**Kick-off memo: colour card production cell**

Makers of fabric sample cards still glue swatches on by hand, slowly and not very straight. We will build them a guarded robot cell that takes fabric swatches off stacks, puts hot melt on them and presses them onto cards. We expect to sell ten a year. The customers want one supplier for everything, so the robot itself is ours to design and service.

**Work**
- Up to 1,200 swatches an hour, each within 1 mm of its place.
- Cards up to 1,000 x 350 mm; blank ones come in stacks, and finished ones leave in stacks.
- Swatches 100 x 70 mm, about 1 mm thick, of porous cloth. Two stuck together must never reach a card.
- The robot carries 2 kg, so that heavier samples can follow.

**Site**
- Floor space 3.5 x 2.7 m, including the operator's computer and the glue supply. Height 2.5 m, mass under 800 kg.
- Customers won't let us drill their floors, and the aisle in front must stay clear.
- Supply 3 x 400 V, 16 A, for a rating of about 5 kW, and shop air at 6 bar.

**People**
- The operator watches the work from outside and refills glue without stopping the cell.
- He goes in often to load swatches and cards; that must not raise an alarm.
- A person shut inside must be able to get out, with or without power.
- Safety functions to performance level d.

**Making**
We build special machines. Ten a year pays for no injection moulds, dies or press tools. This is a mid-priced machine: cost matters, but after output and safety.

# The design

**What the brief demands**

1,200 swatches an hour leaves 3.0 s for each one: pick, glue, place and return. The worst arm load is 2 kg at full stretch and full speed. The worst reach is the far row of a 350 mm card.

**Design decisions**

1. **An arm places, and a second device moves cards.** If the arm also swapped cards, it couldn't pick and glue the next swatch meanwhile. A gantry would need about 1.0 m of stroke from the swatches to the card's far row, and its whole beam would start and stop three times in 3 s. A SCARA arm stands on one foot and moves less. Its links are 450 and 400 mm.

2. **The card comes to the arm.** With the elbow bent to its 145° limit, the arm can't work closer than 260 mm to its shoulder. A long card lying still in front of it would have its near row only 192 mm from the shoulder line, partly inside that circle. A belt therefore steps the card through a window at x 1,300 to 1,520. There the rows lie 421 to 759 mm from the shoulder, well inside 260 to 850.

3. **Needles separate the cloth, and vacuum holds it.** Vacuum alone would draw through porous cloth and lift several plies. Two rows of needles at 45° move 2 mm and start 0.7 mm above the pad's face, so they enter 2 x sin 45° - 0.7 = 0.7 mm: one ply. Clear of the stack, vacuum takes over and the needles draw back. A vacuum sensor tells one ply from two, and doubles go to a reject tray. The pad is 98 x 68 mm, to pass between the stack's pegs. It presses through a spring of 2.95 N/mm: 18 N at touch and 30 N at half of its 8 mm stroke.

4. **The glue head stays still.** On the arm, its 0.9 kg would take nearly half the payload, and a heated hose would flex at every move. Instead the nozzle points up through the table, and the arm carries the swatch over it. A slotted guard covers the hot tip, with an 8 mm mouth for the glue. A glass-filled PPS pad keeps the head's heat from the table. The melter stands on an outside shelf, where it is refilled while the cell runs.

5. **Shoulder and elbow share one kind of cartridge.** Each is a hollow servo with a 50:1 strain wave reducer; shaft, bearings, end cap and encoder are common.
   - Stretched with 2 kg, the arm stores an estimated 190 J at 375°/s (6.54 rad/s), so its inertia is 2 x 190 / 6.54² = 8.9 kg m². The size 32 shoulder, with 160 N m peak, stops it in 8.9 x 6.54 / 160 = 0.36 s. The size 25 drive, with 80 N m, would need 0.73 s, longer than the 0.5 s before the safety relay removes torque.
   - The elbow stops 45 J. That is 2.1 kg m² and 0.17 s with 80 N m, so size 25 is enough there.

6. **The quill needs speed more than force.** Quill, tool and payload weigh about 3.5 kg, or 34 N. A 100 W servo gives 0.32 N m x 1.5 (belt) x 2π / 0.02 m x 0.9 = 136 N. Roll is geared 12.5:1 and gives 3.4 N m. Both have brakes, because the quill would drop without one. Shoulder and elbow move level and need none.

7. **End stops slip in a crash.** The urethane buffers stand on steel rings clamped through slots. The shoulder's ring is set to slip at 870 N m, so its stud at 83 mm sees 10.5 kN. It absorbs 190 J in 13° of its 18°.

8. **Six cups carry a card by its margins.** The swatch layout must leave those six 30 mm spots free; customers have yet to be asked whether theirs can. The cups ride on a belt axis with a 100 mm pneumatic lift. The lift always runs to its end; 35 mm spring plungers take up 1.5 mm on an empty tray, 24 on the belt and 31.5 on a full tray. A blower holds the card to the belt: 2,500 Pa x 0.07 m² x 0.3 = 53 N of drag, against the roller's 3 N m / 0.03 m = 100 N.

9. **The table grips the floor by its weight.** An estimated 285 kg of table, arm and handling gear on anti-slip soles holds 285 x 9.81 x 0.5 = 1,400 N, against an estimated 900 N from the arm. Three 5 mm steel angles tie table and guard together once both are level. The roof camera sees the card and the belt's fence in one picture, so roof sway drops out of the measurement.

10. **Doors slide.** A hinged leaf of 1,260 mm would swing across the aisle. Two overlapping leaves open up to 783 and 1,050 mm. Upper walls are mostly polycarbonate, 8 mm in the frame and 6 mm in the doors. The longest pane, 1,499 mm, grows about 3.1 mm over 30 K and has 4 mm of room.

11. **Entry is a request, not an alarm.** A button asks the PLC to finish the swatch and park the arm; the safety relay then frees the locks. Each lock also has a red paddle inside that opens it mechanically.

12. **Wires go through the joints, air goes over the roof.** Power and encoder leads pass through 19 mm bores in both joints. Vacuum and the needles' air come in one overhead conduit to a rotary union on the quill. Two trays under the table keep power and signals apart.

**How it is made, ten a year**

- Frames: aluminium slot profile, sawn, drilled and tapped in jigs. Bolts run into tapped cores or slot nuts, so there is no welding to straighten.
- Arm base and links: A356 sand castings, T6. Milling the outer link from solid would start with a 26 kg block. Casting asks for 1.5° draft on the links; their side walls are 6 mm. The base's wall grows from 10 to 17 mm toward its riser.
- Arm cover: printed PA12 in two halves, 3.5 mm thick, with no mould.
- Metal trays, service panels, ties and plates: laser-cut, and folded where needed.
- Windows and laminate panels: routed.
- Housings and shafts: turned. Bearing journals and seal tracks are ground.
- Bought: reducers, motors, ball screw spline, gripper, transfer axis, melter, blower, locks and controls.

**Order of assembly and service**

1. Build the arm's stand and dowel the arm base to its 25 mm steel plate; then build the table frame round it.
2. Fit the belt as a unit, then the table top and glue station.
3. Fit the shoulder cartridge and inner link, then the outer link, built on the bench.
4. Raise the guard round them: posts, sills, ties, sheets from above, cabinet, doors, roof beams.
5. Fit the handler, desk and melter. The right service panel goes in last.

The left front panel gives access to the blower; the right one to valves, glue head and encoder battery. The cabinet opens from outside. Replacing a quill belt means taking the drive plate out, because the quill runs through both belts.

**Check against the brief**

- 1,200 an hour: missed by the first motion plan. Its moves, run one after another, take at least 4.2 s, or 857 an hour at best, and card swaps come on top. Lifts must blend into swings; whether that saves the missing 1.2 s and the time for card swaps has to be worked out, then tested.
- Place within 1 mm, and no doubles: to be tested.
- Card 1,000 x 350 mm: met. A 350 mm stack between two 1.5 mm corner stops, with 0.25 mm of play at each, needs 353.5 mm. Trays 353 mm wide inside would miss that by 0.5 mm, so they have 355 mm. Lengthwise, the stack with its play and two 26 mm stops needs 1,052.5 mm of the trays' 1,060. The stops are bevelled by 1 mm at the foot to clear the trays' 1.5 mm bends. The belt, 360 mm wide, takes the card. Cups fixed 300 mm apart couldn't take cards narrower than 330 mm, so the cup arms have rows of threaded holes, 25 mm apart, in which the cups can be set inward for cards down to 130 mm. For cards shorter than 610 mm, the cup arms must be moved along their bar. The belt's hold on narrow cards is to be tested.
- 2 kg: the drives have the torque to stop it, on estimated arm masses; the pad's grip on so heavy a sample is to be tested.
- Floor space and height: met by the cell as drawn, about 3.13 x 2.4 m with the air hose, and 2.25 m high. Both are still to be checked with the higher walls and the way out behind the rear door.
- Mass: 700 kg estimated, without the rear door and the higher walls; to be weighed with them.
- No floor anchors: met; grip to be tested.
- Clear aisle: met with sliding doors.
- Supply: the largest load draws 12 A. Nameplates add up to 5.1 kW, so the true draw is to be tested. Air is regulated to 5 bar.
- View, outside glue refill and entry without alarm: met.
- Escape: met at the doors, with or without power; missed behind the table. Both paddles are at the front, and the table and belt fill the cell's width, so a person there has to climb over them. The rear wall must get a sliding door with the same lock and paddle, and the safety relay a fifth input for it. Only 0.3 m of the 2.7 m depth allowed is left behind the cell, too little for a way out, so each site must be checked for free floor beyond.
- Performance level d: the shoulder and elbow encoders and the reference switch are rated for it. The level of each full chain is still to be calculated to ISO 13849-1, and then validated by test.
- No reach over the walls: missed. They are 1,900 mm high under an open roof, and a tall person can reach over them, so a strip of panes must raise the walls; its height has to be worked out to ISO 13857, within the 2.5 m allowed.
- No moulds, dies or press tools: met.
- Cost: not costed; parts and hours must be priced before release.

Two more points stay open. The arm can reach 850 mm but the right wall is about 600 mm away, so only the controller's safely limited position protects the panes. The arm's stopping distance must be worked out, and the limit set back by as much, before the cell runs. And four stacks filled to 20 mm hold 80 swatches: four minutes' work at full rate. Each refill stops the cell, so a whole hour yields fewer than 1,200. Customers must be asked whether their figure includes refills; if it does, the cell needs more or taller stacks, and a cycle short enough to make up for the stops that remain.

**No way out at the back, and walls too low**

The model below still lacks the rear door, the higher walls and the blended lifts. Without the door and the walls it can't be released, even for trials; the lifts must follow before the first cell is sold.

design.py (build123d, millimetres) builds the pieces and their assembly, and ends with product, the parts list, where each made piece names the folder of its shop programs. Part 1 of 6:

FILE: design.py
"""Colour card production cell: a SCARA arm glues swatches onto cards that a handler lays on a belt, inside a guard of slot profile."""

import functools
import math
from collections import defaultdict
from contextlib import contextmanager

from build123d import *


X, Y, Z = Vector(1, 0, 0), Vector(0, 1, 0), Vector(0, 0, 1)
CUT = Mode.SUBTRACT

# ---- Slot profiles: side, slot mouth, lip, undercut, floor from the centre, floor width, core bore, corner radius, core thread
SLOT_8 = dict(side=40, mouth=8.2, lip=3.5, under=26.4, floor=8.5, flat=14.2, core=6.8, corner=3, thread=8)
SLOT_6 = dict(side=30, mouth=6.2, lip=2.5, under=18, floor=6.8, flat=10.8, core=5, corner=2, thread=6)
SIDE, HALF = 40, 20
CORE_TAP = 25
NUT_LENGTH, NUT_WIDTH, NUT_DEPTH = 18, 13.4, 8.5
EDGE_BREAK = 0.3  # on the sawn and laser-cut edges that a hand meets

# ---- Guard: centre lines of posts and rails
RIGHT, REAR, TOP = 2520, 2140, 1900
BAY_1, BAY_2 = 840, 1450
NOOK = 1000  # the side wall behind the handler
POST_FOOT = 60
SILL, WAIST, HEAD, LINTEL = 145, 1030, 1880, 1840
REAR_SILL, REAR_WAIST, SHELF_RAIL = 165, 980, 670
MULLION_X, MULLION_Y = 90, 1755
ROOF_X, ROOF_Y, OVERHANG = 1280, 1245, 50
TIE_Y, UPRIGHT_Y = 100, 160
PANEL, PANE, HEAD_RELIEF = 8, 6, 5
PANEL_PLAY, GLAZING_PAD, PAD_DROP = 2, (60, 5), 100  # room for heat at a sheet's sides and top, kept by sponge pads
REBATE = 14, 0.5  # width and depth: a sheet's edge is routed to size, however thick the sheet comes
COVER_CAPS, CABINET_CAP = (80, ROOF_Y), 316
CLIP_Z, PANE_EYE, UPRIGHT_CLIPS = 1803, 106, (WAIST, 1330, 1525)
STRAP_PITCH = 45
FRAME_TIE, TIE_PLAY = (60, 75), 3  # the width and the hanging leg of an angle between table and guard, and the play of its slots

# ---- Sliding doors
DOOR_WIDTH, DOOR_FOOT, DOOR_TOP, DOOR_WAIST = 1260, 130, 1815, 1025
STILE = 30
CATCHER, CATCHER_JAW, CATCHER_SIZE, CATCHER_Z = 5, 24, (34, 46), 225
INNER_DOOR, OUTER_DOOR = (HALF + CATCHER, 40), (452, 0)  # left edge, middle plane
INNER_TRAVEL = 1050
OUTER_TRAVEL = RIGHT - HALF - CATCHER - OUTER_DOOR[0] - DOOR_WIDTH
TRACK, TRACK_BOLTS = (6, 2400), (200, 1100, 2200)
HANGER_LENGTH, STOP_LENGTH = 30, 16
HANDLE_Z, HANDLE_PITCH, HANDLE_REACH = 1113, 112, 42
HANDLE_BLOCK, HANDLE_OFFSET, BLOCK_PITCH = ((-11, 29), 45, 140), 16, 70
GUIDE_REACH, TONGUE, TONGUE_PITCH, LOCK_PLATE = 68, 70, 24, 5
ESCAPE, ESCAPE_ROD = Vector(-12, 0, 1712), 6  # the escape release's rod passes the post beside the pane
GUIDES = (1240, -70), (1670, -20)  # x and front end of the two outriggers
RAIL_PLUGS = (155,), (102, 455, 758, 899, 931)  # along the head rails of the inner and the outer leaf

# ---- Desk, shelf and what hangs on the guard
DESK_END, DESK_TIE, DESK_Z, SHELF_Z, BOARD = 3090, 3060, 984, 670, 6
DESK_SCREWS = 2600, 2990
GRIP_Z, STOP_BOX_Y, STOP_PLATE = 1195, 62, 4
TOWER_X, TOWER_D, TOWER_JOINTS = 1335, 62, (1979, 2045, 2108, 2168, 2228)
CAMERA_Y, CAMERA_Z = 1330, (1693, 1754)
CONDUIT, CONDUIT_UP, CONDUIT_DOWN, CLAMP_REACH = 24, 2075, 1760, 42
CABINET_X, CABINET_Z, CABINET_WALL = (2340, 2590), (165, 1735), 1.5
MONITOR, KEYBOARD, MOUSE, PC_TURN = (2700, 592), (2830, 300), (3010, 580), 48
MELTER_Y = 950, 1290
HOSE_HOLE, MAINS_PLUG = (1050, 752, 44), (1800, 2180, 32)

# ---- Table
TABLE, TABLE_PLATE = 880, 10
TABLE_X, TABLE_FRONT, TABLE_EDGE, TABLE_BACK, TABLE_WING = (80, 2380), 240, 982, 1420, 2045
BEARER_Z, JOIST_Z = 810, 850
LEG_BEARERS, STAND_BEARERS = (100, 1260, 2360), (1683, 2130)
JOISTS = 260, 650, 960, 1400
LEG_SET_BACK, LEG_REAR, STRETCHER_Z = 440, 1340, 260
APRON_X, APRON_FOOT, STRIP_X, STRIP_FOOT, STRIP_WIDTH = (80, 2440), 175, 1918, 410, 70
STRIP_THICK = 5
APRON_SHEET, APRON_LIP, APRON_SEAMS, SEAM_GAP, SEAM_STRIP = 1.5, 18, (1040, 1570), 1, (60, 5)  # a service panel behind each door
STAND_X, STAND_Y, STAND_BRACES = (1683, 1991), (825, 1135), (300, 350)
STAND_TOP, STAND_PLATE, STAND_TIES = 790, 25, (900, 1060)
BASE_NOTCH, BASE_COVER = (250, 735), (20, 2)  # the notch's width and front edge; the cover's lap and thickness
TRUNK_Z, TRUNK_SIZE = (310, 450), (64, 75, 35)  # a tray for power and one for signals: width, back and lip
TRAY_X, TRAY_Y, TRAY_SIZE = 990, (462, 822), (1060, 358, 32)  # finished cards in front, blank ones behind, up to 1000 x 350
CARD, STACK_PLAY = (800, 340, 10), 0.25
SWATCH_TRAY, SWATCH_TRAY_SIZE = (1730, 436), (300, 340, 8)
SWATCH, SWATCH_STACK, SWATCH_GRID, PEG = (100, 70), 20, (150, 200), (8, 32)
PEG_SPAN = 84  # between the two pegs of a long side
PEG_EYE = 3, 26  # the hole for a tommy bar and its height
PEG_STUD = 6, 7.5, 4.6, 1.5  # thread, length, and the relief's diameter and width
NOZZLE, NOZZLE_D, DRIP_TRAY, DRIP_WALL = (1598, 860), 18, (140, 28), 3  # on the arm's way from the swatches to the belt
DRIP_COLLAR, GUARD_SHEET, GUARD_LIP, GUARD_MOUTH = 14, 2, 16, 8
GUARD_SLOT, GUARD_SLOT_Y = 6, (14, 26, 38, 50)  # too narrow for a finger
REFERENCE = 1575, 715
REJECTS, REJECT_TRAY = (2230, 675), (220, 240, 16)
SHIELD_X, SHIELD_Y, SHIELD_TOP = 2100, (635, 1015), 1010

# ---- Belt
BELT_Y, BELT_WIDTH, BELT_GAUGE = 1202, 360, 374
ROLLER_X, ROLLER_Z, ROLLER_D, BELT_THICK = (170, 1940), 872, 60, 2
ROLLER_HEX, ROLLER_STUB, ROLLER_CROWN, IDLER_STUB = 11, 12, 0.5, 12
TAKE_UP, TAKE_UP_X, TAKE_UP_BLOCK, BELT_SHEET = 15, ROLLER_X[0] - 45, (16, 20, 40), 3
BELT_SIDE_X, FENCE_X, FENCE_TOP = (60, 1990), (1080, 1510), 958
PLATEN_X, PLATEN_THICK, PLATEN_SCREWS, PLATEN_PORT = (560, 1860), 15, (620, 1010, 1410, 1800), 1200

# ---- Card handler
AXIS_X, AXIS_Y, AXIS_Z, AXIS_SIDE = 1060, (210, 1720), 1140, 60
AXIS_FEET, AXIS_LEG_Y, AXIS_MOTOR_Y, AXIS_VALVE_Y = (320, 1570), 1610, 255, 1150
CARRIAGE_Y, CARRIAGE_ENDS, CARRIAGE_LENGTH = 690, (450, 1230), 160
MOTOR_PLUGS = (-18, 288), (14, 262)
LIFT_X, LIFT_BODY, LIFT_STROKE, ROD_TOP = 1132, (1110, 1270), 100, 1424
BAR_X, BAR_Z, CUP_X, CUP_SPAN = (730, 1370), 1036, (760, 1050, 1340), 300  # the cups take a card by its margins
CUP_ARM, CUP_HEIGHT, CUP_LIP = 6, 22, 980
CUP_STROKE = 35  # the lift always runs to its end: the plungers give 1.5 on an empty tray, 24 on the belt and 31.5 on a full tray
BRACKET_SHEET = 5

# ---- Arm
ARM_X, ARM_Y = 1895, 870
INNER_LINK, OUTER_LINK = 450, 400
SHOULDER_ZERO, SHOULDER_POSE, ELBOW_POSE = -90, 37, -101
SHOULDER_RANGE, ELBOW_RANGE, ROLL_RANGE, QUILL_STROKE = 132, 145, 360, (-125, 75)
BASE_D, BASE_TOP, BASE_DECK, DECK_THICK, BASE_WELL = 210, 1028, 990, 14, 150
BASE_WALL = 10, 17  # at the floor and under the deck: it freezes from the foot up, toward the riser
FOOT_SIDE, FOOT_THICK, FOOT_BOLTS, FOOT_DOWELS, STUD_RECESS = 240, 18, 200, (208, -60), (16, 5)
BASE_FLOOR, HATCH, HATCH_D, SOCKET_PLATE = 10, Vector(-22, 22), 104, (128, 4)
INNER_Z, INNER_HEIGHT, INNER_RADII, LINK_WALL = 1042, 90, (92, 68), 6
OUTER_Z, OUTER_HEIGHT, OUTER_RADII = 1160, 75, (85, 54)
COVER_CROWN, COVER_KNEE, COVER_SLOPE, COVER_LEAN, COVER_ROUND, COVER_WALL = 267, 160, 24, 2.5, 36, 3.5
COVER_FLUTES, COVER_SEAM, COVER_BEND = (-40, 112, 358), 97, 300
COVER_PORTS, COVER_BUTTON = (170, 200), 248
LOOP_TIE, COVER_TIE = ((1840, 1215, 1595), (0.45, -1, -0.45)), ((sum(COVER_PORTS) / 2, 0, 322), (1, 0.7, 0))  # the conduit's place and way in its hanging loop, and over the outer link
COLLAR_D, COLLAR_PLAY, COVER_NECK = 40, 1.5, (50, 174, 32)  # the neck round the quill: across, top, length
QUILL_D, QUILL_BORE, QUILL_LEAD, QUILL_Z = 20, 14, 20, (1043, 1452)
TOOL_CLAMP_Z, TOOL_CLAMP_D, COLLAR_Z, HEAD_Z, PAD_Z = (1019, 1067), 56, (1417, 1440), (951, 989), 943
PAD_PLAY, PAD_GROOVE, PAD_RIM, PAD_PORTS = 1, (4, 3), 5, (5, 16)  # inside a swatch's edge; the groove's width and depth; the ports' diameter and y
GRIPPER_NOSE, NEEDLE, NEEDLE_TIP, NEEDLE_STROKE = (44, 18), (1.2, 12), (18, 0.7), 2  # the needles' diameter and length, and their tips' x and height over the pad's face
FLOAT_STROKE, OVERRUN = 8, 2  # the overrun lies between each end of the quill's stroke and its stop

# Strain wave reducers, hollow: outside, its screw circle, output, its screw circle, thread, pilot, flexspline, flange and output face over the seat; motor stack
SIZE_32 = dict(d=142, circle=132, out=115, out_circle=100, m=5, pilot=100, cup=80, flange=30, face=54, stack=30)
SIZE_25 = dict(d=110, circle=102, out=90, out_circle=77, m=4, pilot=84, cup=64, flange=26, face=48, stack=16)
REDUCTION = 50
MOTOR_D, MOTOR_FLANGE, MOTOR_END, STATOR_D, STATOR_SEAT, ROTOR_D = 92, 10, -66, 76, -20, 52
SHAFT_D, SHAFT_BORE, SHAFT_WAIST, SHAFT_Z, SHAFT_FLAT = 30, 24, 33.5, (-84, 34), (14, 18)
PRESS, SLIP = 0.02, 0.02  # interference of a pressed pin; play of the outer rings and the wave generator in a cartridge
BEARING_D, BEARING_WIDTH, BEARING_Z = 42, 7, (-10, -69)  # 6806
SNAP_RING, SNAP_GROOVE = (33.8, 1.5, 3), (29.2, 1.6)  # SW 30: the ring's outside, thickness and gap; its groove's diameter and width
SNAP_SEAT = BEARING_Z[0] + BEARING_WIDTH
SNAP_GROOVE_Z = SNAP_SEAT - 0.05, SNAP_SEAT - 0.05 + SNAP_GROOVE[1]
WAVE_SPRING, TUBE_SEAL, TUBE_SEAL_DEPTH = 1.2, 4, 9  # fitted height; the seal's width, and its depth under the output's face
CAP_CIRCLE, ENCODER_CIRCLE, LEAD_CIRCLE, LEAD_HOLE = 84, 50, 67, 6.5
STOP_RADII, STOP_ANGLES, BUFFER = (83, 72), (149, 165), (24, 10, 9)  # the buffers' diameter, thread and stud
# The buffers stand on rings that slip under their screws, so that a crash loads no stud with more than 11 kN. On greased faces J1's ring slips at 870 N m
# and takes the 190 J of the stretched arm with 2 kg in 13 degrees; J2's slips at 320 N m and takes 45 J in 8 degrees.
SHOULDER_RING = dict(bore=146, d=186, circle=2 * STOP_RADII[0], angles=(0, 68, -68, 116, -116), slip=18, sunk=4)
ELBOW_RING = dict(bore=90.6, d=122, circle=106, angles=(45, -45, 135, -135), slip=12, sunk=0)
STOP_RING, RING_PLAY = 10, 0.6
GAUGE_PIN, GAUGE_ANGLES, ELBOW_MASTER = 6, (40, 140), 90  # for mastering, a pin goes through the inner link with J1 at 0 and J2 at 90

# Quill drives: teeth on the motor and on the nut, belt length, width and height in the outer link; 5M belts
LIFT_BELT, ROLL_BELT, ROLL_GEAR = dict(teeth=(20, 30), length=550, width=10, z=59), dict(teeth=(16, 40), length=680, width=15, z=34), 5
LIFT_MOTOR_LENGTH, ROLL_MOTOR_LENGTH = 109, 154
DRIVE_PLATE, DRIVE_BOSSES, MOTOR_PLATE, MOTOR_SLOTS = 8, (150, 320), (50, 90, 5), (26, 72)
DRIVE_NOSE, NOSE_CIRCLE, BELT_SLACK, BELT_HATCH, LID_LAP = 96, 88, 5, ((116, 268), 64), 12
SPLINE_SEAT, SPLINE_D, SPLINE_CIRCLE, SCREW_NUT_D, SCREW_NUT_CIRCLE, PULLEY_CIRCLE = 20, 52, 63, 48, 57, 30
QUILL_BOSS, QUILL_BOSS_DROP, ELBOW_SEAT = 76, 30, 18
ARM_BOARD, ARM_BOARD_X, ARM_BOARD_HOLES, ARM_BOARD_LIFT = (84, 60, 1.6), 272, (74, 50), 8
BOARD_CORNER = 2
BOARD_PLUGS = {"supply": (-36, 0), "elbow encoder": (-20, 24), "roll encoder": (0, 24), "quill encoder": (20, 24), "brake": (-22, -24), "button": (-9, -24)}


# ======== Features ========

PITCH = {3: 0.5, 4: 0.7, 5: 0.8, 6: 1, 8: 1.25, 10: 1.5, 12: 1.75, 16: 2}
CLEARANCE = {3: 3.4, 4: 4.5, 5: 5.5, 6: 6.6, 8: 9}
TAP_DRILL = {3: 2.5, 4: 3.3, 5: 4.2, 6: 5, 8: 6.8, 10: 8.5, 12: 10.2, 16: 14}
KEY = {3: 2.5, 4: 3, 5: 4, 6: 5, 8: 6, 10: 8}
CAP, BUTTON, FLAT, GRUB, ONE_WAY = "Cap screw", "Button screw", "Countersunk screw", "Set screw", "One-way screw"
STANDARD = {CAP: "ISO4762", BUTTON: "ISO7380", FLAT: "ISO10642", GRUB: "ISO4026"}
HEADS = {CAP: {3: 5.5, 4: 7, 5: 8.5, 6: 10, 8: 13, 10: 16}, BUTTON: {3: 5.7, 4: 7.6, 5: 9.5, 6: 10.5, 8: 14}, FLAT: {d: 2.24 * d for d in KEY}, ONE_WAY: {4: 7.6, 6: 10.5}}
BASE = (Align.CENTER, Align.CENTER, Align.MIN)

PIECES = {}  # what product lists for each piece
HOLES = []  # the holes of the piece that is being built


def listed(name, entry):
    """Enters a piece in the parts list. Its solid is built once, and keeps the list of its holes."""

    def enter(make):
        @functools.cache
        def built():
            HOLES.clear()
            part = make()
            part.label, part.holes = name, list(HOLES)
            threads = [{"male": h.get("male", False), "d": h["tap"], "pitch": PITCH[h["tap"]], "from": tuple(h["at"]), "to": tuple(h["at"] + h["along"] * h["tap_depth"])} for h in HOLES if "tap" in h]
            PIECES[name] = {**entry, "threads": threads} if threads else entry
            return part

        return built

    return enter


def made(name, material, finish, **more):
    return listed(name, {"folder": name.lower().replace(" ", "_").replace("-", "_"), "material": material, "finish": finish, **more})


def bought(name, sold_as, finish, material, grams, **more):
    return listed(name, {"bought": sold_as, "finish": finish, "material": material, "grams": grams, **more})


def aim(at, way, x=None):
    """The place at a point whose z points along way."""
    return Location(Plane(origin=Vector(at), x_dir=x, z_dir=Vector(way)))


def polar(radius, angle, z=0):
    return Vector(radius * math.cos(math.radians(angle)), radius * math.sin(math.radians(angle)), z)


def ring(circle, count, z=0, first=0):
    return [polar(circle / 2, first + 360 * k / count, z) for k in range(count)]


def grid(xs, ys, z):
    return [Vector(x, y, z) for x in xs for y in ys]


def both(size):
    return -size / 2, size / 2


def outline(corners, plane=Plane.XY):
    """A closed sketch through corners (u, v), or (u, v, radius) where one is rounded."""
    with BuildSketch(plane) as sketch:
        Polygon(*[c[:2] for c in corners], align=None)
        for radius in {c[2] for c in corners if len(c) > 2 and c[2]}:
            fillet([min(sketch.vertices(), key=lambda v: math.dist((v.X, v.Y), c[:2])) for c in corners if c[2:] == (radius,)], radius)
    return sketch.sketch


def rectangle(us, vs, radius=0, plane=Plane.XY):
    return outline([(us[0], vs[0], radius), (us[1], vs[0], radius), (us[1], vs[1], radius), (us[0], vs[1], radius)], plane)


def block(xs, ys, zs, radius=0, mode=Mode.ADD):
    """A box between limits, with its upright edges rounded."""
    extrude(rectangle(xs, ys, radius, Plane.XY.offset(zs[0])), zs[1] - zs[0], dir=Z, mode=mode)


def across_y(corners, ys, mode=Mode.ADD):
    """An outline in x and z, drawn out along y."""
    extrude(outline(corners, Plane.XZ.offset(-ys[0])), ys[1] - ys[0], dir=Y, mode=mode)


def across_x(corners, xs, mode=Mode.ADD):
    """An outline in y and z, drawn out along x."""
    extrude(outline(corners, Plane.YZ.offset(xs[0])), xs[1] - xs[0], dir=X, mode=mode)


def rods(spots, way, d, length, mode=Mode.ADD):
    with Locations(*[aim(at, way) for at in spots]):
        Cylinder(d / 2, length, align=BASE, mode=mode)


def disc(d, zs, mode=Mode.ADD):
    rods([(0, 0, zs[0])], Z, d, zs[1] - zs[0], mode)


def turned(corners, mode=Mode.ADD):
    """An outline of (radius, z), revolved about z."""
    revolve(outline(corners, Plane.XZ), Axis.Z, mode=mode)


def sleeve(bore, outside, zs, mode=Mode.ADD):
    turned([(bore / 2, zs[0]), (outside / 2, zs[0]), (outside / 2, zs[1]), (bore / 2, zs[1])], mode)


def drilled(spots, way, d, depth, **more):
    rods(spots, way, d, depth, CUT)
    HOLES.extend({"at": Vector(at), "along": Vector(way), "d": d, "depth": depth, **more} for at in spots)


def tapped(spots, way, d, depth, through=False):
    """A thread at its major diameter; a blind one has three pitches of core hole beyond it."""
    rods(spots, way, d, depth, CUT)
    drilled(spots, way, TAP_DRILL[d], depth if through else depth + 3 * PITCH[d], tap=d, tap_depth=depth, through=through)


def stud(at, way, d, length):
    rods([at], way, d, length)
    HOLES.append({"at": Vector(at), "along": Vector(way), "tap": d, "tap_depth": length, "male": True})


def screwed(spots, way, screw, depth, sunk=0):
    """Clearance holes for a screw (kind, d, length) that goes in along way; sunk is the depth of a counterbore."""
    kind, d, _ = screw
    if kind == FLAT:
        with Locations(*[aim(at, way) for at in spots]):
            Cone(HEADS[FLAT][d] / 2, d / 2, 0.62 * d, align=BASE, mode=CUT)
    if sunk:
        drilled(spots, way, math.ceil(HEADS[kind][d] + 0.6), sunk, flat=True)
    drilled([Vector(at) + Vector(way) * sunk for at in spots], way, CLEARANCE[d], depth - sunk, screw=screw, sunk=sunk, through=True)


def folded(path, thickness, span, plane=Plane.YZ):
    """Sheet along a path of square corners on its middle line, bent to an inside radius of its thickness, and drawn out over span."""
    points = [Vector(*p) for p in path]
    ways = [(b - a).normalized() for a, b in zip(points, points[1:])]
    sides = []
    for side in (1, -1):
        corners = []
        for k, p in enumerate(points):
            near = ways[max(k - 1, 0):k + 1]
            shift = sum((Z.cross(w) for w in near), Vector()) * (side * thickness / 2)
            turn = near[0].cross(near[-1]).Z * side
            corners.append((p.X + shift.X, p.Y + shift.Y, 0 if len(near) == 1 else thickness if turn > 0 else 2 * thickness))
        sides += corners[::side]
    extrude(outline(sides, plane.offset(span[0])), span[1] - span[0], dir=plane.z_dir)
    HOLES.append({"folded": path, "thickness": thickness, "span": span, "plane": plane})


def break_edges(sheet, thickness):
    """Breaks a sheet's outline on both sides, before it gets its holes; the laser follows the square-edged blank."""
    crosses = lambda edge: abs(edge.length - thickness) < 0.001
    rim = [face for face in sheet.faces() if any(map(crosses, face.edges()))]
    HOLES.append({"blank": sheet.part})
    chamfer([edge for face in rim for edge in face.edges() if not crosses(edge)], EDGE_BREAK)


def slotted(spots, way, along, screw, depth, play):
    """Slots that let a screw move by play to each side."""
    with BuildSketch(*[Plane(origin=Vector(at), x_dir=along, z_dir=way) for at in spots]) as slots:
        SlotCenterToCenter(2 * play, CLEARANCE[screw[1]])
    extrude(slots.sketch, depth, dir=way, mode=CUT)
    HOLES.extend({"at": Vector(at), "along": Vector(way), "screw": screw} for at in spots)


# ======== Standard parts ========


@functools.cache
def make_screw(kind, d, length):
    """Its origin is the middle of the face that bears on the work; the shank points to -z."""
    r, lead, head = d / 2, min(0.12 * d, 0.6), HEADS.get(kind, {}).get(d, d) / 2
    top = {CAP: [(r, 0), (head, 0), (head, 0.9 * d), (0.9 * head, d), (0, d)],
           BUTTON: [(r, 0), (head, 0), (head, 0.08 * d), (0.85 * head, 0.28 * d), (0.42 * head, 0.55 * d), (0, 0.55 * d)],
           FLAT: [(r, -0.62 * d), (head, 0), (0, 0)],
           GRUB: [(r, 0), (0, 0)]}[BUTTON if kind == ONE_WAY else kind]
    with BuildPart() as screw:
        turned([(0, -length), (r - lead, -length), (r, lead - length), *top])
        with BuildSketch(Plane.XY.offset(top[-1][1])):
            if kind == ONE_WAY:  # the ramps that lift a driver out when it turns back are left off
                Rectangle(2 * head, d / 4)
            else:
                RegularPolygon(KEY[d] / (2 if kind == CAP else 2.6), 6, major_radius=False)
        extrude(amount=-(0.3 if kind == ONE_WAY else 0.45) * d, mode=CUT)
    screw.part.label, screw.part.holes = f"{kind} M{d}x{length}", []
    if kind == ONE_WAY:
        PIECES[screw.part.label] = {"bought": f"one-way safety screw M{d}x{length}, pan head, not to be undone", "finish": "zinc steel", "material": "steel", "grams": round(screw.part.volume * 0.00785, 1),
                                    "threads": [{"male": True, "d": d, "pitch": PITCH[d], "from": (0, 0, 0), "to": (0, 0, -length)}]}
    else:
        PIECES[screw.part.label] = {"bought": f"{STANDARD[kind]} M{d}x{length}"}
    return screw.part


def slot_nut(d):
    """For slot 8; its origin lies in the profile's face, and x runs along the slot."""
    lip, neck = SLOT_8["lip"], SLOT_8["mouth"] - 0.2
    with BuildPart() as nut:
        block(both(NUT_LENGTH), both(NUT_WIDTH), (-NUT_DEPTH, -lip))
        if d < neck - 1:
            block(both(NUT_LENGTH), both(neck), (-lip, -0.5))
        top = -0.5 if d < neck - 1 else -lip
        tapped([(0, 0, top)], -Z, d, NUT_DEPTH + top, through=True)
    return nut.part


@bought("Slot nut M4", "T-slot nut, slot 8, M4", "zinc steel", "steel", 11)
def make_slot_nut_m4():
    return slot_nut(4)


@bought("Slot nut M6", "T-slot nut, slot 8, M6", "zinc steel", "steel", 10)
def make_slot_nut_m6():
    return slot_nut(6)


SLOT_NUTS = {4: make_slot_nut_m4, 6: make_slot_nut_m6}


# ======== Slot profiles ========


@functools.cache
def profile_section(side, cells):
    """One cell, or two side by side along x."""
    s, half = SLOT_8 if side == SIDE else SLOT_6, side / 2
    knee = s["floor"] + (s["under"] - s["flat"]) / 2
    flank = [(s["mouth"] / 2, half + 1), (s["mouth"] / 2, half - s["lip"]), (s["under"] / 2, half - s["lip"]), (s["under"] / 2, knee), (s["flat"] / 2, s["floor"])]
    slot = flank[::-1] + [(-u, v) for u, v in flank]
    cores = [0] if cells == 1 else [-half, half]
    with BuildSketch() as section:
        RectangleRounded(cells * side, side, s["corner"])
        with Locations(*[Location((u, 0), turn) for u in cores for turn in (0, 180)], Location((cores[0], 0), 90), Location((cores[-1], 0), -90)):
            Polygon(*slot, align=None, mode=CUT)
        with Locations(*[(u, 0) for u in cores]):
            Circle(s["core"] / 2, mode=CUT)
        if cells == 2:
            void = [(half - s["floor"], s["flat"] / 2), (4.5, 14.1), (4.5, half - s["lip"])]
            void += [(-u, v) for u, v in void[::-1]]
            Polygon(*void, *[(-u, -v) for u, v in void], align=None, mode=CUT)
    return section.sketch


CORE_BOLT, LONG_BOLT, SHORT_BOLT, NUT_BOLT = (BUTTON, 8, 45), (BUTTON, 8, 90), (BUTTON, 8, 40), (BUTTON, 6, 35)
DOOR_BOLT, TONGUE_BOLT = (BUTTON, 6, 35), (ONE_WAY, 6, 35)


def profile(axis, start, end, bolts=(), taps=(1, 1), wide=None, s=SLOT_8, tap_depth=CORE_TAP, passes=(), holes=()):
    """A length of profile from start to end along an axis; wide is the way in which it is two cells wide.
    bolts: (places along it, way, screw); the head sits on the slot's floor. taps: the ends whose cores are tapped.
    passes: where another piece's screw goes through from above. holes: (place, way, diameter) of plain holes across it.
    The edges of both sawn ends and of the heads' holes are broken."""
    half, cells = s["side"] / 2, [Vector()] if wide is None else [wide * HALF, wide * -HALF]
    with BuildPart() as bar:
        extrude(aim(axis * start, axis, wide or (Y if axis == X else X)) * profile_section(s["side"], len(cells)), end - start, dir=axis)
        ends = bar.faces().sort_by(Axis((0, 0, 0), axis))
        chamfer(ends[0].edges() + ends[-1].edges(), EDGE_BREAK)
        for cut, at, way in zip(taps, (start, end), (axis, -axis)):
            if cut:
                drilled([axis * at + c for c in cells], way, s["thread"], tap_depth, tap=s["thread"], tap_depth=tap_depth, core=s["core"])
        for spots, way, screw in bolts:
            reach = 2 * half if wide is not None and abs(way.dot(wide)) else half
            centres = [at if isinstance(at, Vector) else axis * at for at in spots]
            mouths, d = [c - way * reach for c in centres], math.ceil(HEADS[screw[0]][screw[1]] + 0.4)
            drilled(mouths, way, d, s["lip"] + 1, countersink=d + 2 * EDGE_BREAK)
            with Locations(*[aim(at, way) for at in mouths]):
                Cone(d / 2 + EDGE_BREAK, d / 2, EDGE_BREAK, align=BASE, mode=CUT)
            drilled([c - way * (reach - half + s["floor"]) for c in centres], way, CLEARANCE[screw[1]], 2 * reach - half + s["floor"], screw=screw, sunk=half - s["floor"], through=True)
        if passes:
            drilled([axis * at + Z * half for at in passes], -Z, CLEARANCE[s["thread"]], 2 * half, through=True)
        for at, way, d in holes:
            drilled([at - way * half], way, d, 2 * half, through=True)
    bar.part.profile = dict(axis=axis, start=start, end=end, wide=wide, side=s["side"])
    return bar.part


def sawn(name):
    return made(name, "aluminium 6063-T6", "anodised aluminium")


# ======== Guard ========

POST_TOP = HEAD - HALF
WALL = SILL, WAIST, HEAD
CROSS_WALL = REAR_SILL, REAR_WAIST, LINTEL
DESK_CORES, SHELF_CORES = (DESK_Z - HALF, DESK_Z + HALF), (SHELF_Z - HALF, SHELF_Z + HALF)


def toward(way, spots, screw=CORE_BOLT):
    return [(spots, way, screw)]


@sawn("Front left post")
def make_front_left_post():
    return profile(Z, POST_FOOT, TOP, toward(Y, WALL) + toward(X, [LINTEL]), taps=(1, 0))


@sawn("Front right post")
def make_front_right_post():
    return profile(Z, POST_FOOT, TOP, toward(Y, WALL) + toward(-X, [LINTEL]) + toward(X, DESK_CORES) + toward(X, [GRIP_Z + z for z in both(HANDLE_PITCH)], (BUTTON, 6, 45)), taps=(1, 0),
                   holes=[(ESCAPE, Y, ESCAPE_ROD + 1)])


@sawn("Corner post")
def make_corner_post():
    return profile(Z, POST_FOOT, TOP, toward(-Y, WALL) + toward(X, CROSS_WALL), taps=(1, 0))


@sawn("Left post")
def make_left_post():
    return profile(Z, POST_FOOT, POST_TOP, toward(-Y, (SILL, WAIST)))


@sawn("Desk post")
def make_desk_post():
    return profile(Z, POST_FOOT, POST_TOP, toward(-Y, (SILL, WAIST)) + toward(Y, [SHELF_RAIL]) + toward(X, DESK_CORES + SHELF_CORES))


@sawn("Shelf post")
def make_shelf_post():
    return profile(Z, POST_FOOT, POST_TOP, toward(Y, [SILL]) + toward(-Y, [SHELF_RAIL]) + toward(X, SHELF_CORES))


@sawn("Cabinet post")
def make_cabinet_post():
    return profile(Z, POST_FOOT, POST_TOP, toward(-Y, [SILL]) + toward(-X, CROSS_WALL), tap_depth=14)


@sawn("Upright")
def make_upright():
    return profile(Z, POST_FOOT, POST_TOP, wide=Y)


@sawn("Front bay sill")
def make_front_bay_sill():
    return profile(Y, HALF, BAY_1 - HALF, toward(X, [TIE_Y]))


@sawn("Front bay rail")
def make_front_bay_rail():
    return profile(Y, HALF, BAY_1 - HALF)


@sawn("Middle bay rail")
def make_middle_bay_rail():
    return profile(Y, BAY_1 + HALF, BAY_2 - HALF)


@sawn("Rear bay sill")
def make_rear_bay_sill():
    return profile(Y, BAY_2 + HALF, REAR - HALF)


@sawn("Rear bay rail")
def make_rear_bay_rail():
    return profile(Y, BAY_2 + HALF, REAR - HALF, toward(Z, [MULLION_Y]))


@sawn("Left top rail")
def make_left_top_rail():
    return profile(Y, HALF, BAY_2 - HALF, toward(-Z, [BAY_1]))


@sawn("Right top rail")
def make_right_top_rail():
    return profile(Y, HALF, REAR + OVERHANG, toward(-Z, (BAY_1, BAY_2)) + toward(-Z, [REAR], SHORT_BOLT) + toward(-X, [ROOF_Y]), taps=(1, 0))


@sawn("Nook sill")
def make_nook_sill():
    return profile(X, HALF, NOOK - HALF)


@sawn("Nook rail")
def make_nook_rail():
    return profile(X, HALF, NOOK - HALF, toward(Z, [MULLION_X]))


@sawn("Nook header")
def make_nook_header():
    return profile(X, HALF, NOOK - HALF, toward(-Z, [MULLION_X], LONG_BOLT), wide=Z)


@sawn("Nook mullion")
def make_nook_mullion():
    return profile(Z, REAR_WAIST + HALF, LINTEL - HALF)


@sawn("Side mullion")
def make_side_mullion():
    return profile(Z, WAIST + HALF, POST_TOP)


@sawn("Rear rail")
def make_rear_rail():
    return profile(X, NOOK + HALF, RIGHT - HALF)


@sawn("Rear header")
def make_rear_header():
    return profile(X, NOOK + HALF, RIGHT - HALF, toward(-Y, [X * ROOF_X + Z * HALF]), wide=Z)


@sawn("Front header")
def make_front_header():
    return profile(X, HALF, RIGHT - HALF, toward(Y, [X * ROOF_X + Z * HALF]), wide=Z)


@sawn("Door track")
def make_door_track():
    return profile(X, *TRACK, toward(-Y, TRACK_BOLTS, NUT_BOLT), taps=(0, 0))


@sawn("Roof beam")
def make_roof_beam():
    return profile(Y, HALF, REAR - HALF, toward(-Z, (UPRIGHT_Y - HALF, UPRIGHT_Y + HALF)) + toward(X, [ROOF_Y]))


@sawn("Roof cross beam")
def make_roof_cross_beam():
    return profile(X, ROOF_X + HALF, RIGHT - HALF)


@sawn("Floor tie")
def make_floor_tie():
    return profile(X, HALF, RIGHT - HALF, toward(Y, [ROOF_X], NUT_BOLT))


def outrigger(front):
    return profile(Y, front, TIE_Y + SIDE, toward(Z, [TIE_Y], NUT_BOLT), taps=(0, 0))


@sawn("Long outrigger")
def make_long_outrigger():
    return outrigger(GUIDES[0][1])


@sawn("Short outrigger")
def make_short_outrigger():
    return outrigger(GUIDES[1][1])


@made("Strap", "aluminium 5052-H32", "anodised aluminium")
def make_strap():
    with BuildPart() as strap:
        block(both(2 * STRAP_PITCH + 30), both(30), (0, 3), 3)
        screwed(grid((-STRAP_PITCH, 0, STRAP_PITCH), [0], 3), -Z, (BUTTON, 6, 12), 3)
    return strap.part


# ---- Panels lie flat: x along the wall, y up, between the centre lines of their frame


def panel(us, zs, thickness=PANEL, s=SLOT_8, reliefs=(), holes=()):
    """It stands on the floor of the lower slot. reliefs: (x, y) ranges cut away for the bolt heads that it passes."""
    inset, (width, depth), top = s["floor"] + PANEL_PLAY, REBATE, thickness / 2
    (left, right), (foot, head) = (us[0] + inset, us[1] - inset), (zs[0] + s["floor"], zs[1] - inset)
    with BuildPart() as sheet:
        block((left, right), (foot, head), (-top, top - depth))
        block((left + width, right - width), (foot + width, head - width), (top - depth, top))
        for xs, ys in reliefs:
            block(xs, ys, both(thickness), 5, CUT)
        for x, y, d in holes:
            drilled([(x, y, top)], -Z, d, thickness, through=True)
    return sheet.part


def relief(centre):
    reach = SLOT_8["floor"] + PANEL_PLAY + HEAD_RELIEF
    return centre - reach, centre + reach


@bought("Glazing pad", "self-adhesive sponge pad 60 x 5 x 3, drawn squeezed to 2", "black rubber", "rubber EPDM", 0.2)
def make_glazing_pad():
    with BuildPart() as pad:
        block(*map(both, GLAZING_PAD), (0, PANEL_PLAY))
    return pad.part


def blue(name):
    return made(name, "phenolic laminate", "#0a86c2 plastic")


def clear(name):
    return made(name, "PC", "clear")


@blue("Front bay panel")
def make_front_bay_panel():
    return panel((0, BAY_1), (SILL, WAIST), reliefs=[(relief(BAY_1), (0, SHELF_RAIL + HALF))])


@blue("Shelf bay panel")
def make_shelf_bay_panel():
    return panel((BAY_1, BAY_2), (SILL, SHELF_RAIL))


@clear("Front bay window")
def make_front_bay_window():
    return panel((0, BAY_1), (WAIST, HEAD))


@clear("Desk window")
def make_desk_window():
    return panel((0, BAY_1), (WAIST, HEAD), holes=[(STOP_BOX_Y, GRIP_Z, 10), (PANE_EYE, CLIP_Z, 6)])


@clear("Shelf bay window")
def make_shelf_bay_window():
    return panel((BAY_1, BAY_2), (SHELF_RAIL, HEAD), reliefs=[(relief(BAY_1), (0, WAIST + HALF))], holes=[HOSE_HOLE, (BAY_1 + PANE_EYE, CLIP_Z, 6)])


@clear("Middle bay window")
def make_middle_bay_window():
    return panel((BAY_1, BAY_2), (WAIST, HEAD))


@clear("Middle bay screen")
def make_middle_bay_screen():
    return panel((BAY_1, BAY_2), (SILL, WAIST), holes=[(BELT_Y + y, ROLLER_Z, 8) for y in JACK_Y])  # a key goes through to track the running belt


@clear("Nook window")
def make_nook_window():
    return panel((MULLION_X, NOOK), (REAR_WAIST, LINTEL))


@clear("Nook side pane")
def make_nook_side_pane():
    return panel((0, MULLION_X), (REAR_WAIST, LINTEL))


@clear("Nook screen")
def make_nook_screen():
    return panel((0, NOOK), (REAR_SILL, REAR_WAIST), reliefs=[(relief(MULLION_X), relief(REAR_WAIST))])


@clear("Side window")
def make_side_window():
    return panel((BAY_2, MULLION_Y), (WAIST, HEAD))


@clear("Wide side window")
def make_wide_side_window():
    return panel((MULLION_Y, REAR), (WAIST, HEAD))


@clear("Side screen")
def make_side_screen():
    return panel((BAY_2, REAR), (SILL, WAIST), reliefs=[(relief(MULLION_Y), relief(WAIST))])


@clear("Rear window")
def make_rear_window():
    return panel((NOOK, RIGHT), (REAR_WAIST, LINTEL))


@clear("Rear screen")
def make_rear_screen():
    return panel((NOOK, RIGHT), (REAR_SILL, REAR_WAIST))


@blue("Cabinet top panel")
def make_cabinet_top_panel():
    return panel((BAY_2, REAR), (CABINET_Z[1] - SLOT_8["floor"], HEAD))


# ---- Feet and caps

FOOT_PLATE = 8
# The arm's 900 N at full speed would push plain pads over the floor; on their soles the table's own feet hold 1400 N.
FOOT_SOLE = 2


def foot_pad(d):
    with BuildPart() as pad:
        turned([(0, FOOT_SOLE), (d / 2, FOOT_SOLE), (d / 2, 6), (9, 16), (4, 16), (4, 8), (0, 8)])
    return pad.part


def foot_sole(d):
    with BuildPart() as sole:
        disc(d - 2, (0, FOOT_SOLE))
    return sole.part


def foot_spindle():
    with BuildPart() as spindle:
        disc(8, (8, POST_FOOT))
        with BuildSketch(Plane.XY.offset(POST_FOOT - FOOT_PLATE)):
            RegularPolygon(6.5, 6, major_radius=False)
        extrude(amount=-6.5)
        stud((0, 0, POST_FOOT), Z, 8, 12)
    return spindle.part


SMALL_FOOT, LARGE_FOOT = (f"levelling foot D{d} M8 with lock nut and anti-slip sole" for d in (40, 80))


@bought("Foot pad", SMALL_FOOT, "black plastic", "PA6", 15)
def make_foot_pad():
    return foot_pad(40)


@bought("Foot sole", SMALL_FOOT, "black rubber", "rubber NBR", 3)
def make_foot_sole():
    return foot_sole(40)


@bought("Foot spindle", SMALL_FOOT, "zinc steel", "steel", 30)
def make_foot_spindle():
    return foot_spindle()


@bought("Large foot pad", LARGE_FOOT, "black plastic", "PA6", 55)
def make_large_foot_pad():
    return foot_pad(80)


@bought("Large foot sole", LARGE_FOOT, "black rubber", "rubber NBR", 12)
def make_large_foot_sole():
    return foot_sole(80)


@bought("Large foot spindle", LARGE_FOOT, "zinc steel", "steel", 30)
def make_large_foot_spindle():
    return foot_spindle()


@bought("Foot plate", "foot plate 40 x 40, slot 8", "black paint", "zinc", 70)
def make_foot_plate():
    with BuildPart() as plate:
        block(both(SIDE), both(SIDE), (POST_FOOT - FOOT_PLATE, POST_FOOT), 3)
        drilled([(0, 0, POST_FOOT)], -Z, 8.4, FOOT_PLATE)
    return plate.part


def end_cap(cells):
    with BuildPart() as cap:
        block(both(cells * SIDE), both(SIDE), (0, 4), 3)
        rods(grid([0] if cells == 1 else (-HALF, HALF), [0], 0), -Z, SLOT_8["core"] + 0.09, 10)  # the pin's ribs are drawn plain
    return cap.part


@bought("End cap", "end cap 40 x 40 with ribbed pin, slot 8", "black plastic", "PA6", 7)
def make_end_cap():
    return end_cap(1)


@bought("Tall end cap", "end cap 80 x 40 with ribbed pins, slot 8", "black plastic", "PA6", 14)
def make_tall_end_cap():
    return end_cap(2)


CAP_FOOT = 18, SLOT_8["mouth"]


@bought("Cover cap", "clip-in cover cap 20, slot 8", "black plastic", "PA6", 1)
def make_cover_cap():
    with BuildPart() as cap:
        turned([(0, 0), (10, 0), (10, 2, 1), (0, 2)])
        block(*map(both, CAP_FOOT), (-SLOT_8["lip"], 0), 1)
    return cap.part


@bought("Slot clip", "clip-in cable tie holder, slot 8", "black plastic", "PA6", 2)
def make_slot_clip():
    with BuildPart() as clip:
        block(both(14), both(14), (0, 10), 3)
        block(both(6), both(14), (3, 6), mode=CUT)
        block(both(14), both(SLOT_8["mouth"]), (-SLOT_8["lip"], 0), 1)
    return clip.part


@bought("Slot plug", "clip-in plug 9, slot 6", "#8d9094 plastic", "PA6", 0.3)
def make_slot_plug():
    with BuildPart() as plug:
        turned([(0, 0), (4.5, 0), (4.5, 1.5, 1), (0, 1.5)])
        block(both(6), both(SLOT_6["mouth"]), (-SLOT_6["lip"], 0), 1)
    return plug.part


@bought("Corner bracket", "die-cast corner bracket 40 x 40, slot 8", "aluminium", "aluminium A380", 45)
def make_corner_bracket():
    t = BRACKET_SHEET
    with BuildPart() as bracket:
        extrude(outline([(0, 0), (SIDE, 0), (SIDE, t), (t, SIDE), (0, SIDE)]), HALF - 2, both=True)
        block((t, SIDE), (t, SIDE), both(SIDE - 12), mode=CUT)
        screwed([(24, t, 0)], -Y, M6_BRACKET, t)
        screwed([(t, 24, 0)], -X, M6_BRACKET, t)
    return bracket.part


# ======== Sliding doors: x from the leaf's left edge ========

STILE_X = STILE / 2, DOOR_WIDTH - STILE / 2
DOOR_SILL, DOOR_HEAD = DOOR_FOOT + STILE / 2, DOOR_TOP - STILE / 2
HANDLE_ENDS = HANDLE_Z - HANDLE_PITCH / 2, HANDLE_Z + HANDLE_PITCH / 2
TRACK_FACE = LINTEL - HALF
INNER_LOCK = Vector(HALF + LOCK_PLATE + HALF, INNER_DOOR[1] + SIDE)
TONGUE_X, INNER_TONGUE_X = DOOR_WIDTH + CATCHER + HALF - TONGUE, INNER_LOCK.X + TONGUE - INNER_DOOR[0]


def stile(bolts):
    return profile(Z, DOOR_FOOT, DOOR_TOP - STILE, bolts, taps=(0, 1), s=SLOT_6, tap_depth=18)


@sawn("Door stile")
def make_door_stile():
    return stile(toward(X, (DOOR_SILL, DOOR_WAIST), DOOR_BOLT))


@sawn("Left handle stile")
def make_left_handle_stile():
    return stile(toward(X, (DOOR_SILL, DOOR_WAIST), DOOR_BOLT) + toward(-Y, [HANDLE_Z + z for z in both(BLOCK_PITCH)], DOOR_BOLT))


@sawn("Right handle stile")
def make_right_handle_stile():
    return stile(toward(-X, (DOOR_SILL, DOOR_WAIST), DOOR_BOLT) + toward(-Y, HANDLE_ENDS, DOOR_BOLT))


@sawn("Door rail")
def make_door_rail():
    return profile(X, STILE, DOOR_WIDTH - STILE, s=SLOT_6, tap_depth=18)


@sawn("Latch waist rail")
def make_latch_waist_rail():
    return profile(X, STILE, DOOR_WIDTH - STILE, toward(Y, (INNER_TONGUE_X, INNER_TONGUE_X + TONGUE_PITCH), TONGUE_BOLT), s=SLOT_6, tap_depth=18)


@sawn("Door head rail")
def make_door_head_rail():
    return profile(X, 0, DOOR_WIDTH, taps=(0, 0), s=SLOT_6, passes=STILE_X)


@sawn("Latch head rail")
def make_latch_head_rail():
    return profile(X, 0, DOOR_WIDTH, toward(-Y, (TONGUE_X, TONGUE_X - TONGUE_PITCH), TONGUE_BOLT), taps=(0, 0), s=SLOT_6, passes=STILE_X)


@blue("Door panel")
def make_door_panel():
    return panel(STILE_X, (DOOR_SILL, DOOR_WAIST), PANE, SLOT_6)


@clear("Door window")
def make_door_window():
    return panel(STILE_X, (DOOR_WAIST, DOOR_HEAD), PANE, SLOT_6)


@bought("Door hanger", "sliding door roller carriage, slot 8", "black plastic", "PA6", 25)
def make_door_hanger():
    ride = TRACK_FACE + SLOT_8["lip"] - DOOR_TOP
    with BuildPart() as hanger:
        block(both(HANGER_LENGTH), both(24), (0, 4), 2)
        block(both(HANGER_LENGTH), both(7.8), (4, ride))
        block(both(HANGER_LENGTH), both(16), (ride, ride + 3))
        rods([Vector(x, y, ride + 2.5) for x in both(HANGER_LENGTH - 8) for y in (-9.5, 7.5)], Y, 5, 2)
        screwed([(0, 0, ride + 3)], -Z, (BUTTON, 6, 55), ride + 3)
    return hanger.part


@bought("Door catcher", "catch fork for a sliding leaf of 30, slot 8", "black plastic", "PA6", 20)
def make_door_catcher():
    """It takes the foot of a shut leaf's closing edge; z points out of its seat, and x up."""
    (height, width), jaw = CATCHER_SIZE, STILE / 2 + 0.5
    half = [(width / 2, 0), (width / 2, CATCHER_JAW), (jaw + 4, CATCHER_JAW), (jaw, CATCHER_JAW - 10), (jaw, CATCHER)]
    with BuildPart() as fork:
        across_x(half + [(-u, v) for u, v in half[::-1]], both(height))
        screwed([Z * CATCHER], -Z, M6_FLUSH, CATCHER)
    return fork.part


@bought("Door stop", "clamp-in end stop with rubber face, slot 8", "black plastic", "PA6", 12)
def make_door_stop():
    with BuildPart() as stop:
        block(both(STOP_LENGTH), both(NUT_WIDTH), (SLOT_8["lip"], HALF - SLOT_8["floor"]))
        block(both(STOP_LENGTH), both(SLOT_8["mouth"]), (0, SLOT_8["lip"]))
    return stop.part


@bought("Door guide", "sliding door floor guide, slot 6", "black plastic", "acetal (POM)", 8)
def make_door_guide():
    with BuildPart() as guide:
        block(both(20), (-10, GUIDE_REACH + 10), (0, 4), 2)
        block(both(16), both(5.6), (4, 11), 2)
        screwed([(0, GUIDE_REACH, 4)], -Z, (BUTTON, 6, 12), 4)
    return guide.part


@bought("Handle", "bow handle 112, M6", "black plastic", "PA6", 45)
def make_handle():
    """Its feet stand on y = 0, and the bow points to -y."""
    end = HANDLE_PITCH / 2
    with BuildPart() as handle:
        across_x([(0, -end - 8), (0, -end + 8), (14 - HANDLE_REACH, -end + 8, 8), (14 - HANDLE_REACH, end - 8, 8), (0, end - 8), (0, end + 8), (-HANDLE_REACH, end + 8, 20), (-HANDLE_REACH, -end - 8, 20)], both(18))
        tapped([(0, 0, -end), (0, 0, end)], -Y, 6, 16)
    return handle.part


@made("Handle block", "aluminium 6061-T6", "anodised aluminium")
def make_handle_block():
    """It sets the inner leaf's handle ahead of the post, and 27 clear of it; its origin lies in the stile's face."""
    xs, depth, height = HANDLE_BLOCK
    with BuildPart() as spacer:
        block(xs, (-depth, 0), both(height), 2)
        tapped([Z * z for z in both(BLOCK_PITCH)], -Y, 6, 16)
        screwed([(HANDLE_OFFSET, 0, z) for z in both(HANDLE_PITCH)], -Y, (FLAT, 6, 60), depth)
    return spacer.part


# ======== What hangs on the guard ========

WALL_FACE = RIGHT + HALF
M4_PLATE, M6_PLATE, M6_BRACKET, M6_FLUSH = (BUTTON, 4, 8), (BUTTON, 6, 12), (BUTTON, 6, 14), (FLAT, 6, 16)

def desk_arm(way):
    return profile(X, WALL_FACE, DESK_END, toward(way, [X * DESK_TIE + Z * HALF]), taps=(1, 0), wide=Z)


@sawn("Front desk arm")
def make_front_desk_arm():
    return desk_arm(Y)


@sawn("Rear desk arm")
def make_rear_desk_arm():
    return desk_arm(-Y)


def desk_board(ys):
    with BuildPart() as board:
        block((WALL_FACE + 2, DESK_END), (ys[0] - HALF, ys[1] + HALF), (0, BOARD), 3)
        screwed(grid(DESK_SCREWS, ys, BOARD), -Z, M6_FLUSH, BOARD)
    return board.part


@made("Desk board", "phenolic laminate", "#2b7db5 plastic")
def make_desk_board():
    return desk_board((0, BAY_1))


@made("Shelf board", "phenolic laminate", "#2b7db5 plastic")
def make_shelf_board():
    return desk_board((BAY_1, BAY_2))


# ---- Monitor, keyboard and mouse: each faces -y and stands on z = 0

SCREEN, SCREEN_LIFT, SCREEN_TILT = (372, 316), 48, 5
SCREEN_PLACE = Pos(0, -30, SCREEN_LIFT) * Rot(90 - SCREEN_TILT, 0, 0)
MONITOR_UNIT = "17 inch TFT monitor 230 V 30 W with built-in PC"


def screen_slab(rim, zs, foot=0):
    return SCREEN_PLACE * Pos(0, 0, zs[0]) * rectangle(both(SCREEN[0] - 2 * rim), (rim + foot, SCREEN[1] - rim), 4)


@bought("Monitor housing", MONITOR_UNIT, "black plastic", "ABS", 3900)
def make_monitor_housing():
    with BuildPart() as housing:
        extrude(screen_slab(0, (-32, 0)), 24)
        with BuildSketch():
            Ellipse(125, 90)
        extrude(amount=16)
        across_x([(-30, 16), (45, 16), (45, 190, 20), (8, 200), (-2, SCREEN_LIFT - 4), (-30, SCREEN_LIFT - 4)], both(90))
        with Locations((0, -30, 30)), GridLocations(10, 0, 7, 1):  # the loudspeaker's grille
            Box(5, 6, 18, mode=CUT)
    return housing.part


@bought("Monitor bezel", MONITOR_UNIT, "#d5d8d6 plastic", "ABS", 250)
def make_monitor_bezel():
    with BuildPart() as bezel:
        extrude(screen_slab(0, (-8, 0)), 8)
        extrude(screen_slab(16, (-8, 0), 14), 8, mode=CUT)
    return bezel.part


@bought("Monitor screen", MONITOR_UNIT, "#3a7ea6 plastic", "glass", 900)
def make_monitor_screen():
    with BuildPart() as screen:
        extrude(screen_slab(16, (-8, 0), 14), 5)
    return screen.part


@bought("Keyboard", "USB keyboard", "#e4e4e0 plastic", "ABS", 700)
def make_keyboard():
    with BuildPart() as keyboard:
        across_x([(-80, 0), (80, 0), (80, 24, 4), (-80, 14, 4)], both(440))
        with Locations(Pos(0, 0, 18) * Rot(3.5, 0, 0)):
            for x, columns in ((-68, 14), (110, 3), (177, 3)):
                with Locations((x, 0)), GridLocations(19, 22, columns, 5):
                    Box(16, 17, 8, align=BASE)
        rods(grid(both(300), [-80], 7), Y, 8, 4, CUT)  # sockets for a wrist rest
    return keyboard.part


@bought("Mouse", "USB mouse", "#8d9094 plastic", "ABS", 90)
def make_mouse():
    with BuildPart() as mouse:
        across_x([(-56, 0), (56, 0), (56, 16, 8), (-10, 42, 70), (-56, 22, 16)], both(62))
        fillet([e for e in mouse.edges() if abs(e.center().X) > 30 and e.center().Z > 1], 7)
    return mouse.part


# ---- Hot melt unit, standing on z = 0

MELTER_UNIT = "hot melt unit, 2 l tank, pump and filter, 230 V 2500 W, with thermostat, thermal cut-out and a 24 V input that stops and relieves the pump"
MELTER_X, MELTER_JOINT, MELTER_BASE = (2575, 3065), 2880, 28
MELTER_GLAND = Vector(MELTER_X[0] - 14, HOSE_HOLE[0], 18)


@bought("Melter base", MELTER_UNIT, "black paint", "steel", 6000)
def make_melter_base():
    with BuildPart() as base:
        block((MELTER_X[0], MELTER_X[1] - 15), (MELTER_Y[0] - 50, MELTER_Y[1] - 10), (0, MELTER_BASE), 10)
        rods([MELTER_GLAND], X, 18, MELTER_X[0] - MELTER_GLAND.X)
    return base.part


@bought("Melter hood", MELTER_UNIT, "#0a9a80 plastic", "ABS", 9000)
def make_melter_hood():
    with BuildPart() as hood:
        across_y([(MELTER_JOINT, MELTER_BASE), (MELTER_X[1], MELTER_BASE), (MELTER_X[1] - 20, 280, 70), (2955, 330, 90), (MELTER_JOINT, 312, 30)], MELTER_Y)
        fillet([e for e in hood.edges() if e.center().Z > MELTER_BASE + 1 and min(abs(e.center().Y - y) for y in MELTER_Y) < 1], 22)
        for y in (MELTER_Y[0] + 30, MELTER_Y[1] - 32):  # the seams of its end covers
            block((MELTER_JOINT, MELTER_X[1]), (y, y + 2), (MELTER_BASE, 340), mode=CUT)
            across_y([(MELTER_JOINT, MELTER_BASE), (MELTER_X[1] - 3, MELTER_BASE), (MELTER_X[1] - 23, 277, 70), (2955, 326, 90), (MELTER_JOINT, 308, 30)], (y, y + 2))
    return hood.part


@bought("Melter latch", MELTER_UNIT, "#d9d6c0 plastic", "PA6", 20)
def make_melter_latch():
    with BuildPart() as latch:
        block((MELTER_X[1] - 75, MELTER_X[1] - 30), (MELTER_Y[0] - 30, MELTER_Y[0] - 5), (MELTER_BASE, MELTER_BASE + 10), 5)
    return latch.part


@bought("Melter tank", MELTER_UNIT, "#b9bdb9 paint", "steel", 18000)
def make_melter_tank():
    with BuildPart() as tank:
        block((MELTER_X[0], MELTER_JOINT), (MELTER_Y[0] - 50, MELTER_Y[1] - 10), (MELTER_BASE, 290), 10)
        block((MELTER_X[0] + 60, MELTER_JOINT - 40), (MELTER_Y[0] + 60, MELTER_Y[1] - 60), (290, 305), 20)
    return tank.part


# ---- Stop box, on the outer face of the front right post: z points out, x along the wall, y up

STOP_UNIT = "control station with two-channel emergency stop button, flush request-to-enter button and reset key switch"
STOP_BOX, STOP_BOX_SCREWS = (70, 150, 38), grid([STOP_BOX_Y], both(128), 0)


@made("Stop box plate", "aluminium 5052-H32", "anodised aluminium")
def make_stop_box_plate():
    with BuildPart() as plate:
        block((-18, STOP_BOX_Y + STOP_BOX[0] / 2), both(STOP_BOX[1]), (0, STOP_PLATE), 4)
        drilled(grid([0], both(HANDLE_PITCH), STOP_PLATE), -Z, CLEARANCE[6], STOP_PLATE, through=True)
        drilled([(STOP_BOX_Y, 0, STOP_PLATE)], -Z, 20, STOP_PLATE, through=True)
        tapped([at + Z * STOP_PLATE for at in STOP_BOX_SCREWS], -Z, 4, STOP_PLATE, through=True)
    return plate.part


@bought("Stop box", STOP_UNIT, "#e6e7e2 plastic", "PC", 260)
def make_stop_box():
    with BuildPart() as box:
        block([STOP_BOX_Y + u for u in both(STOP_BOX[0])], both(STOP_BOX[1]), (0, STOP_BOX[2]), 6)
        screwed([at + Z * STOP_BOX[2] for at in STOP_BOX_SCREWS], -Z, (CAP, 4, 12), STOP_BOX[2], STOP_BOX[2] - 8)
    return box.part


def stop_button(foot):
    with BuildPart() as button:
        turned([(0, foot), (14, foot), (14, foot + 20), (19, foot + 22), (19, foot + 48, 5), (0, foot + 48)])
    return button.part


@bought("Stop button", STOP_UNIT, "#b3160f plastic", "PC", 40)
def make_stop_button():
    return stop_button(0)


@bought("Entry button", STOP_UNIT, "#e6e7e2 plastic", "PC", 1)
def make_entry_button():
    with BuildPart() as button:
        turned([(0, 0), (11, 0), (11, 2, 1), (0, 2)])
    return button.part


@bought("Key switch", STOP_UNIT, "#55585c plastic", "zinc", 50)
def make_key_switch():
    with BuildPart() as switch:
        disc(28, (0, 10))
        block(both(3), both(20), (10, 28))
    return switch.part


REAR_STOP_UNIT, REAR_STOP = "two-channel emergency stop button in a box", Vector(2250, REAR - HALF, REAR_WAIST)  # for whoever works behind the table


@bought("Rear stop box", REAR_STOP_UNIT, "#e5c020 plastic", "PC", 150)
def make_rear_stop_box():
    side, _, depth = STOP_BOX
    with BuildPart() as box:
        block(both(side), both(side), (0, depth), 6)
        screwed(grid(both(side - 14), [0], depth), -Z, (CAP, 4, 14), depth, depth - 8)
    return box.part


@bought("Rear stop button", REAR_STOP_UNIT, "#b3160f plastic", "PC", 40)
def make_rear_stop_button():
    return stop_button(STOP_BOX[2])


# ---- Door locks, each about its own upright axis with its seat toward +y: one on the front of the same post, one behind the inner leaf

INTERLOCK_UNIT = "guard locking safety switch, two channels, 24 V to unlock, with auxiliary release by key and monitored escape release, head turns in steps of 90 degrees"
INTERLOCK_Z, BLADE_Y, INNER_LOCK_DROP = (1640, 1785, 1830), -SIDE, DOOR_HEAD - DOOR_WAIST
INTERLOCK_SCREWS = INTERLOCK_Z[0] + 20, INTERLOCK_Z[1] - 20


@bought("Interlock", INTERLOCK_UNIT, "#d2bb45 plastic", "PA6-GF30", 380)
def make_interlock():
    with BuildPart() as switch:
        block(both(SIDE), both(SIDE), INTERLOCK_Z[:2], 4)
        rods([Z * INTERLOCK_Z[0]], -Z, 20, 18)
        screwed([(0, -HALF, z) for z in INTERLOCK_SCREWS], Y, (ONE_WAY, 4, 45), SIDE, 4)
        rods([(HALF, 0, INTERLOCK_Z[0] + 32)], X, 18, 2)  # the blank in its second cable entry
        for y in (-HALF, HALF - 10):  # the escape release's rod goes in from either side
            rods([ESCAPE + Y * y], Y, ESCAPE_ROD, 10, CUT)
        with BuildSketch(Plane((0, -HALF, INTERLOCK_SCREWS[1] - 20), X, Y)):  # the auxiliary release, for a triangular key
            Circle(6)
            RegularPolygon(4, 3, mode=CUT)
        extrude(amount=5, mode=CUT)
    return switch.part


def escape_rod(ys):
    with BuildPart() as rod:
        rods([ESCAPE + Y * ys[0]], Y, ESCAPE_ROD, ys[1] - ys[0])
    return rod.part


@bought("Long escape rod", INTERLOCK_UNIT, "stainless steel", "stainless steel", 16)
def make_long_escape_rod():
    return escape_rod((HALF - 10, HALF + SIDE + 20))


@bought("Short escape rod", INTERLOCK_UNIT, "stainless steel", "stainless steel", 7)
def make_short_escape_rod():
    return escape_rod((-HALF - 20, 10 - HALF))
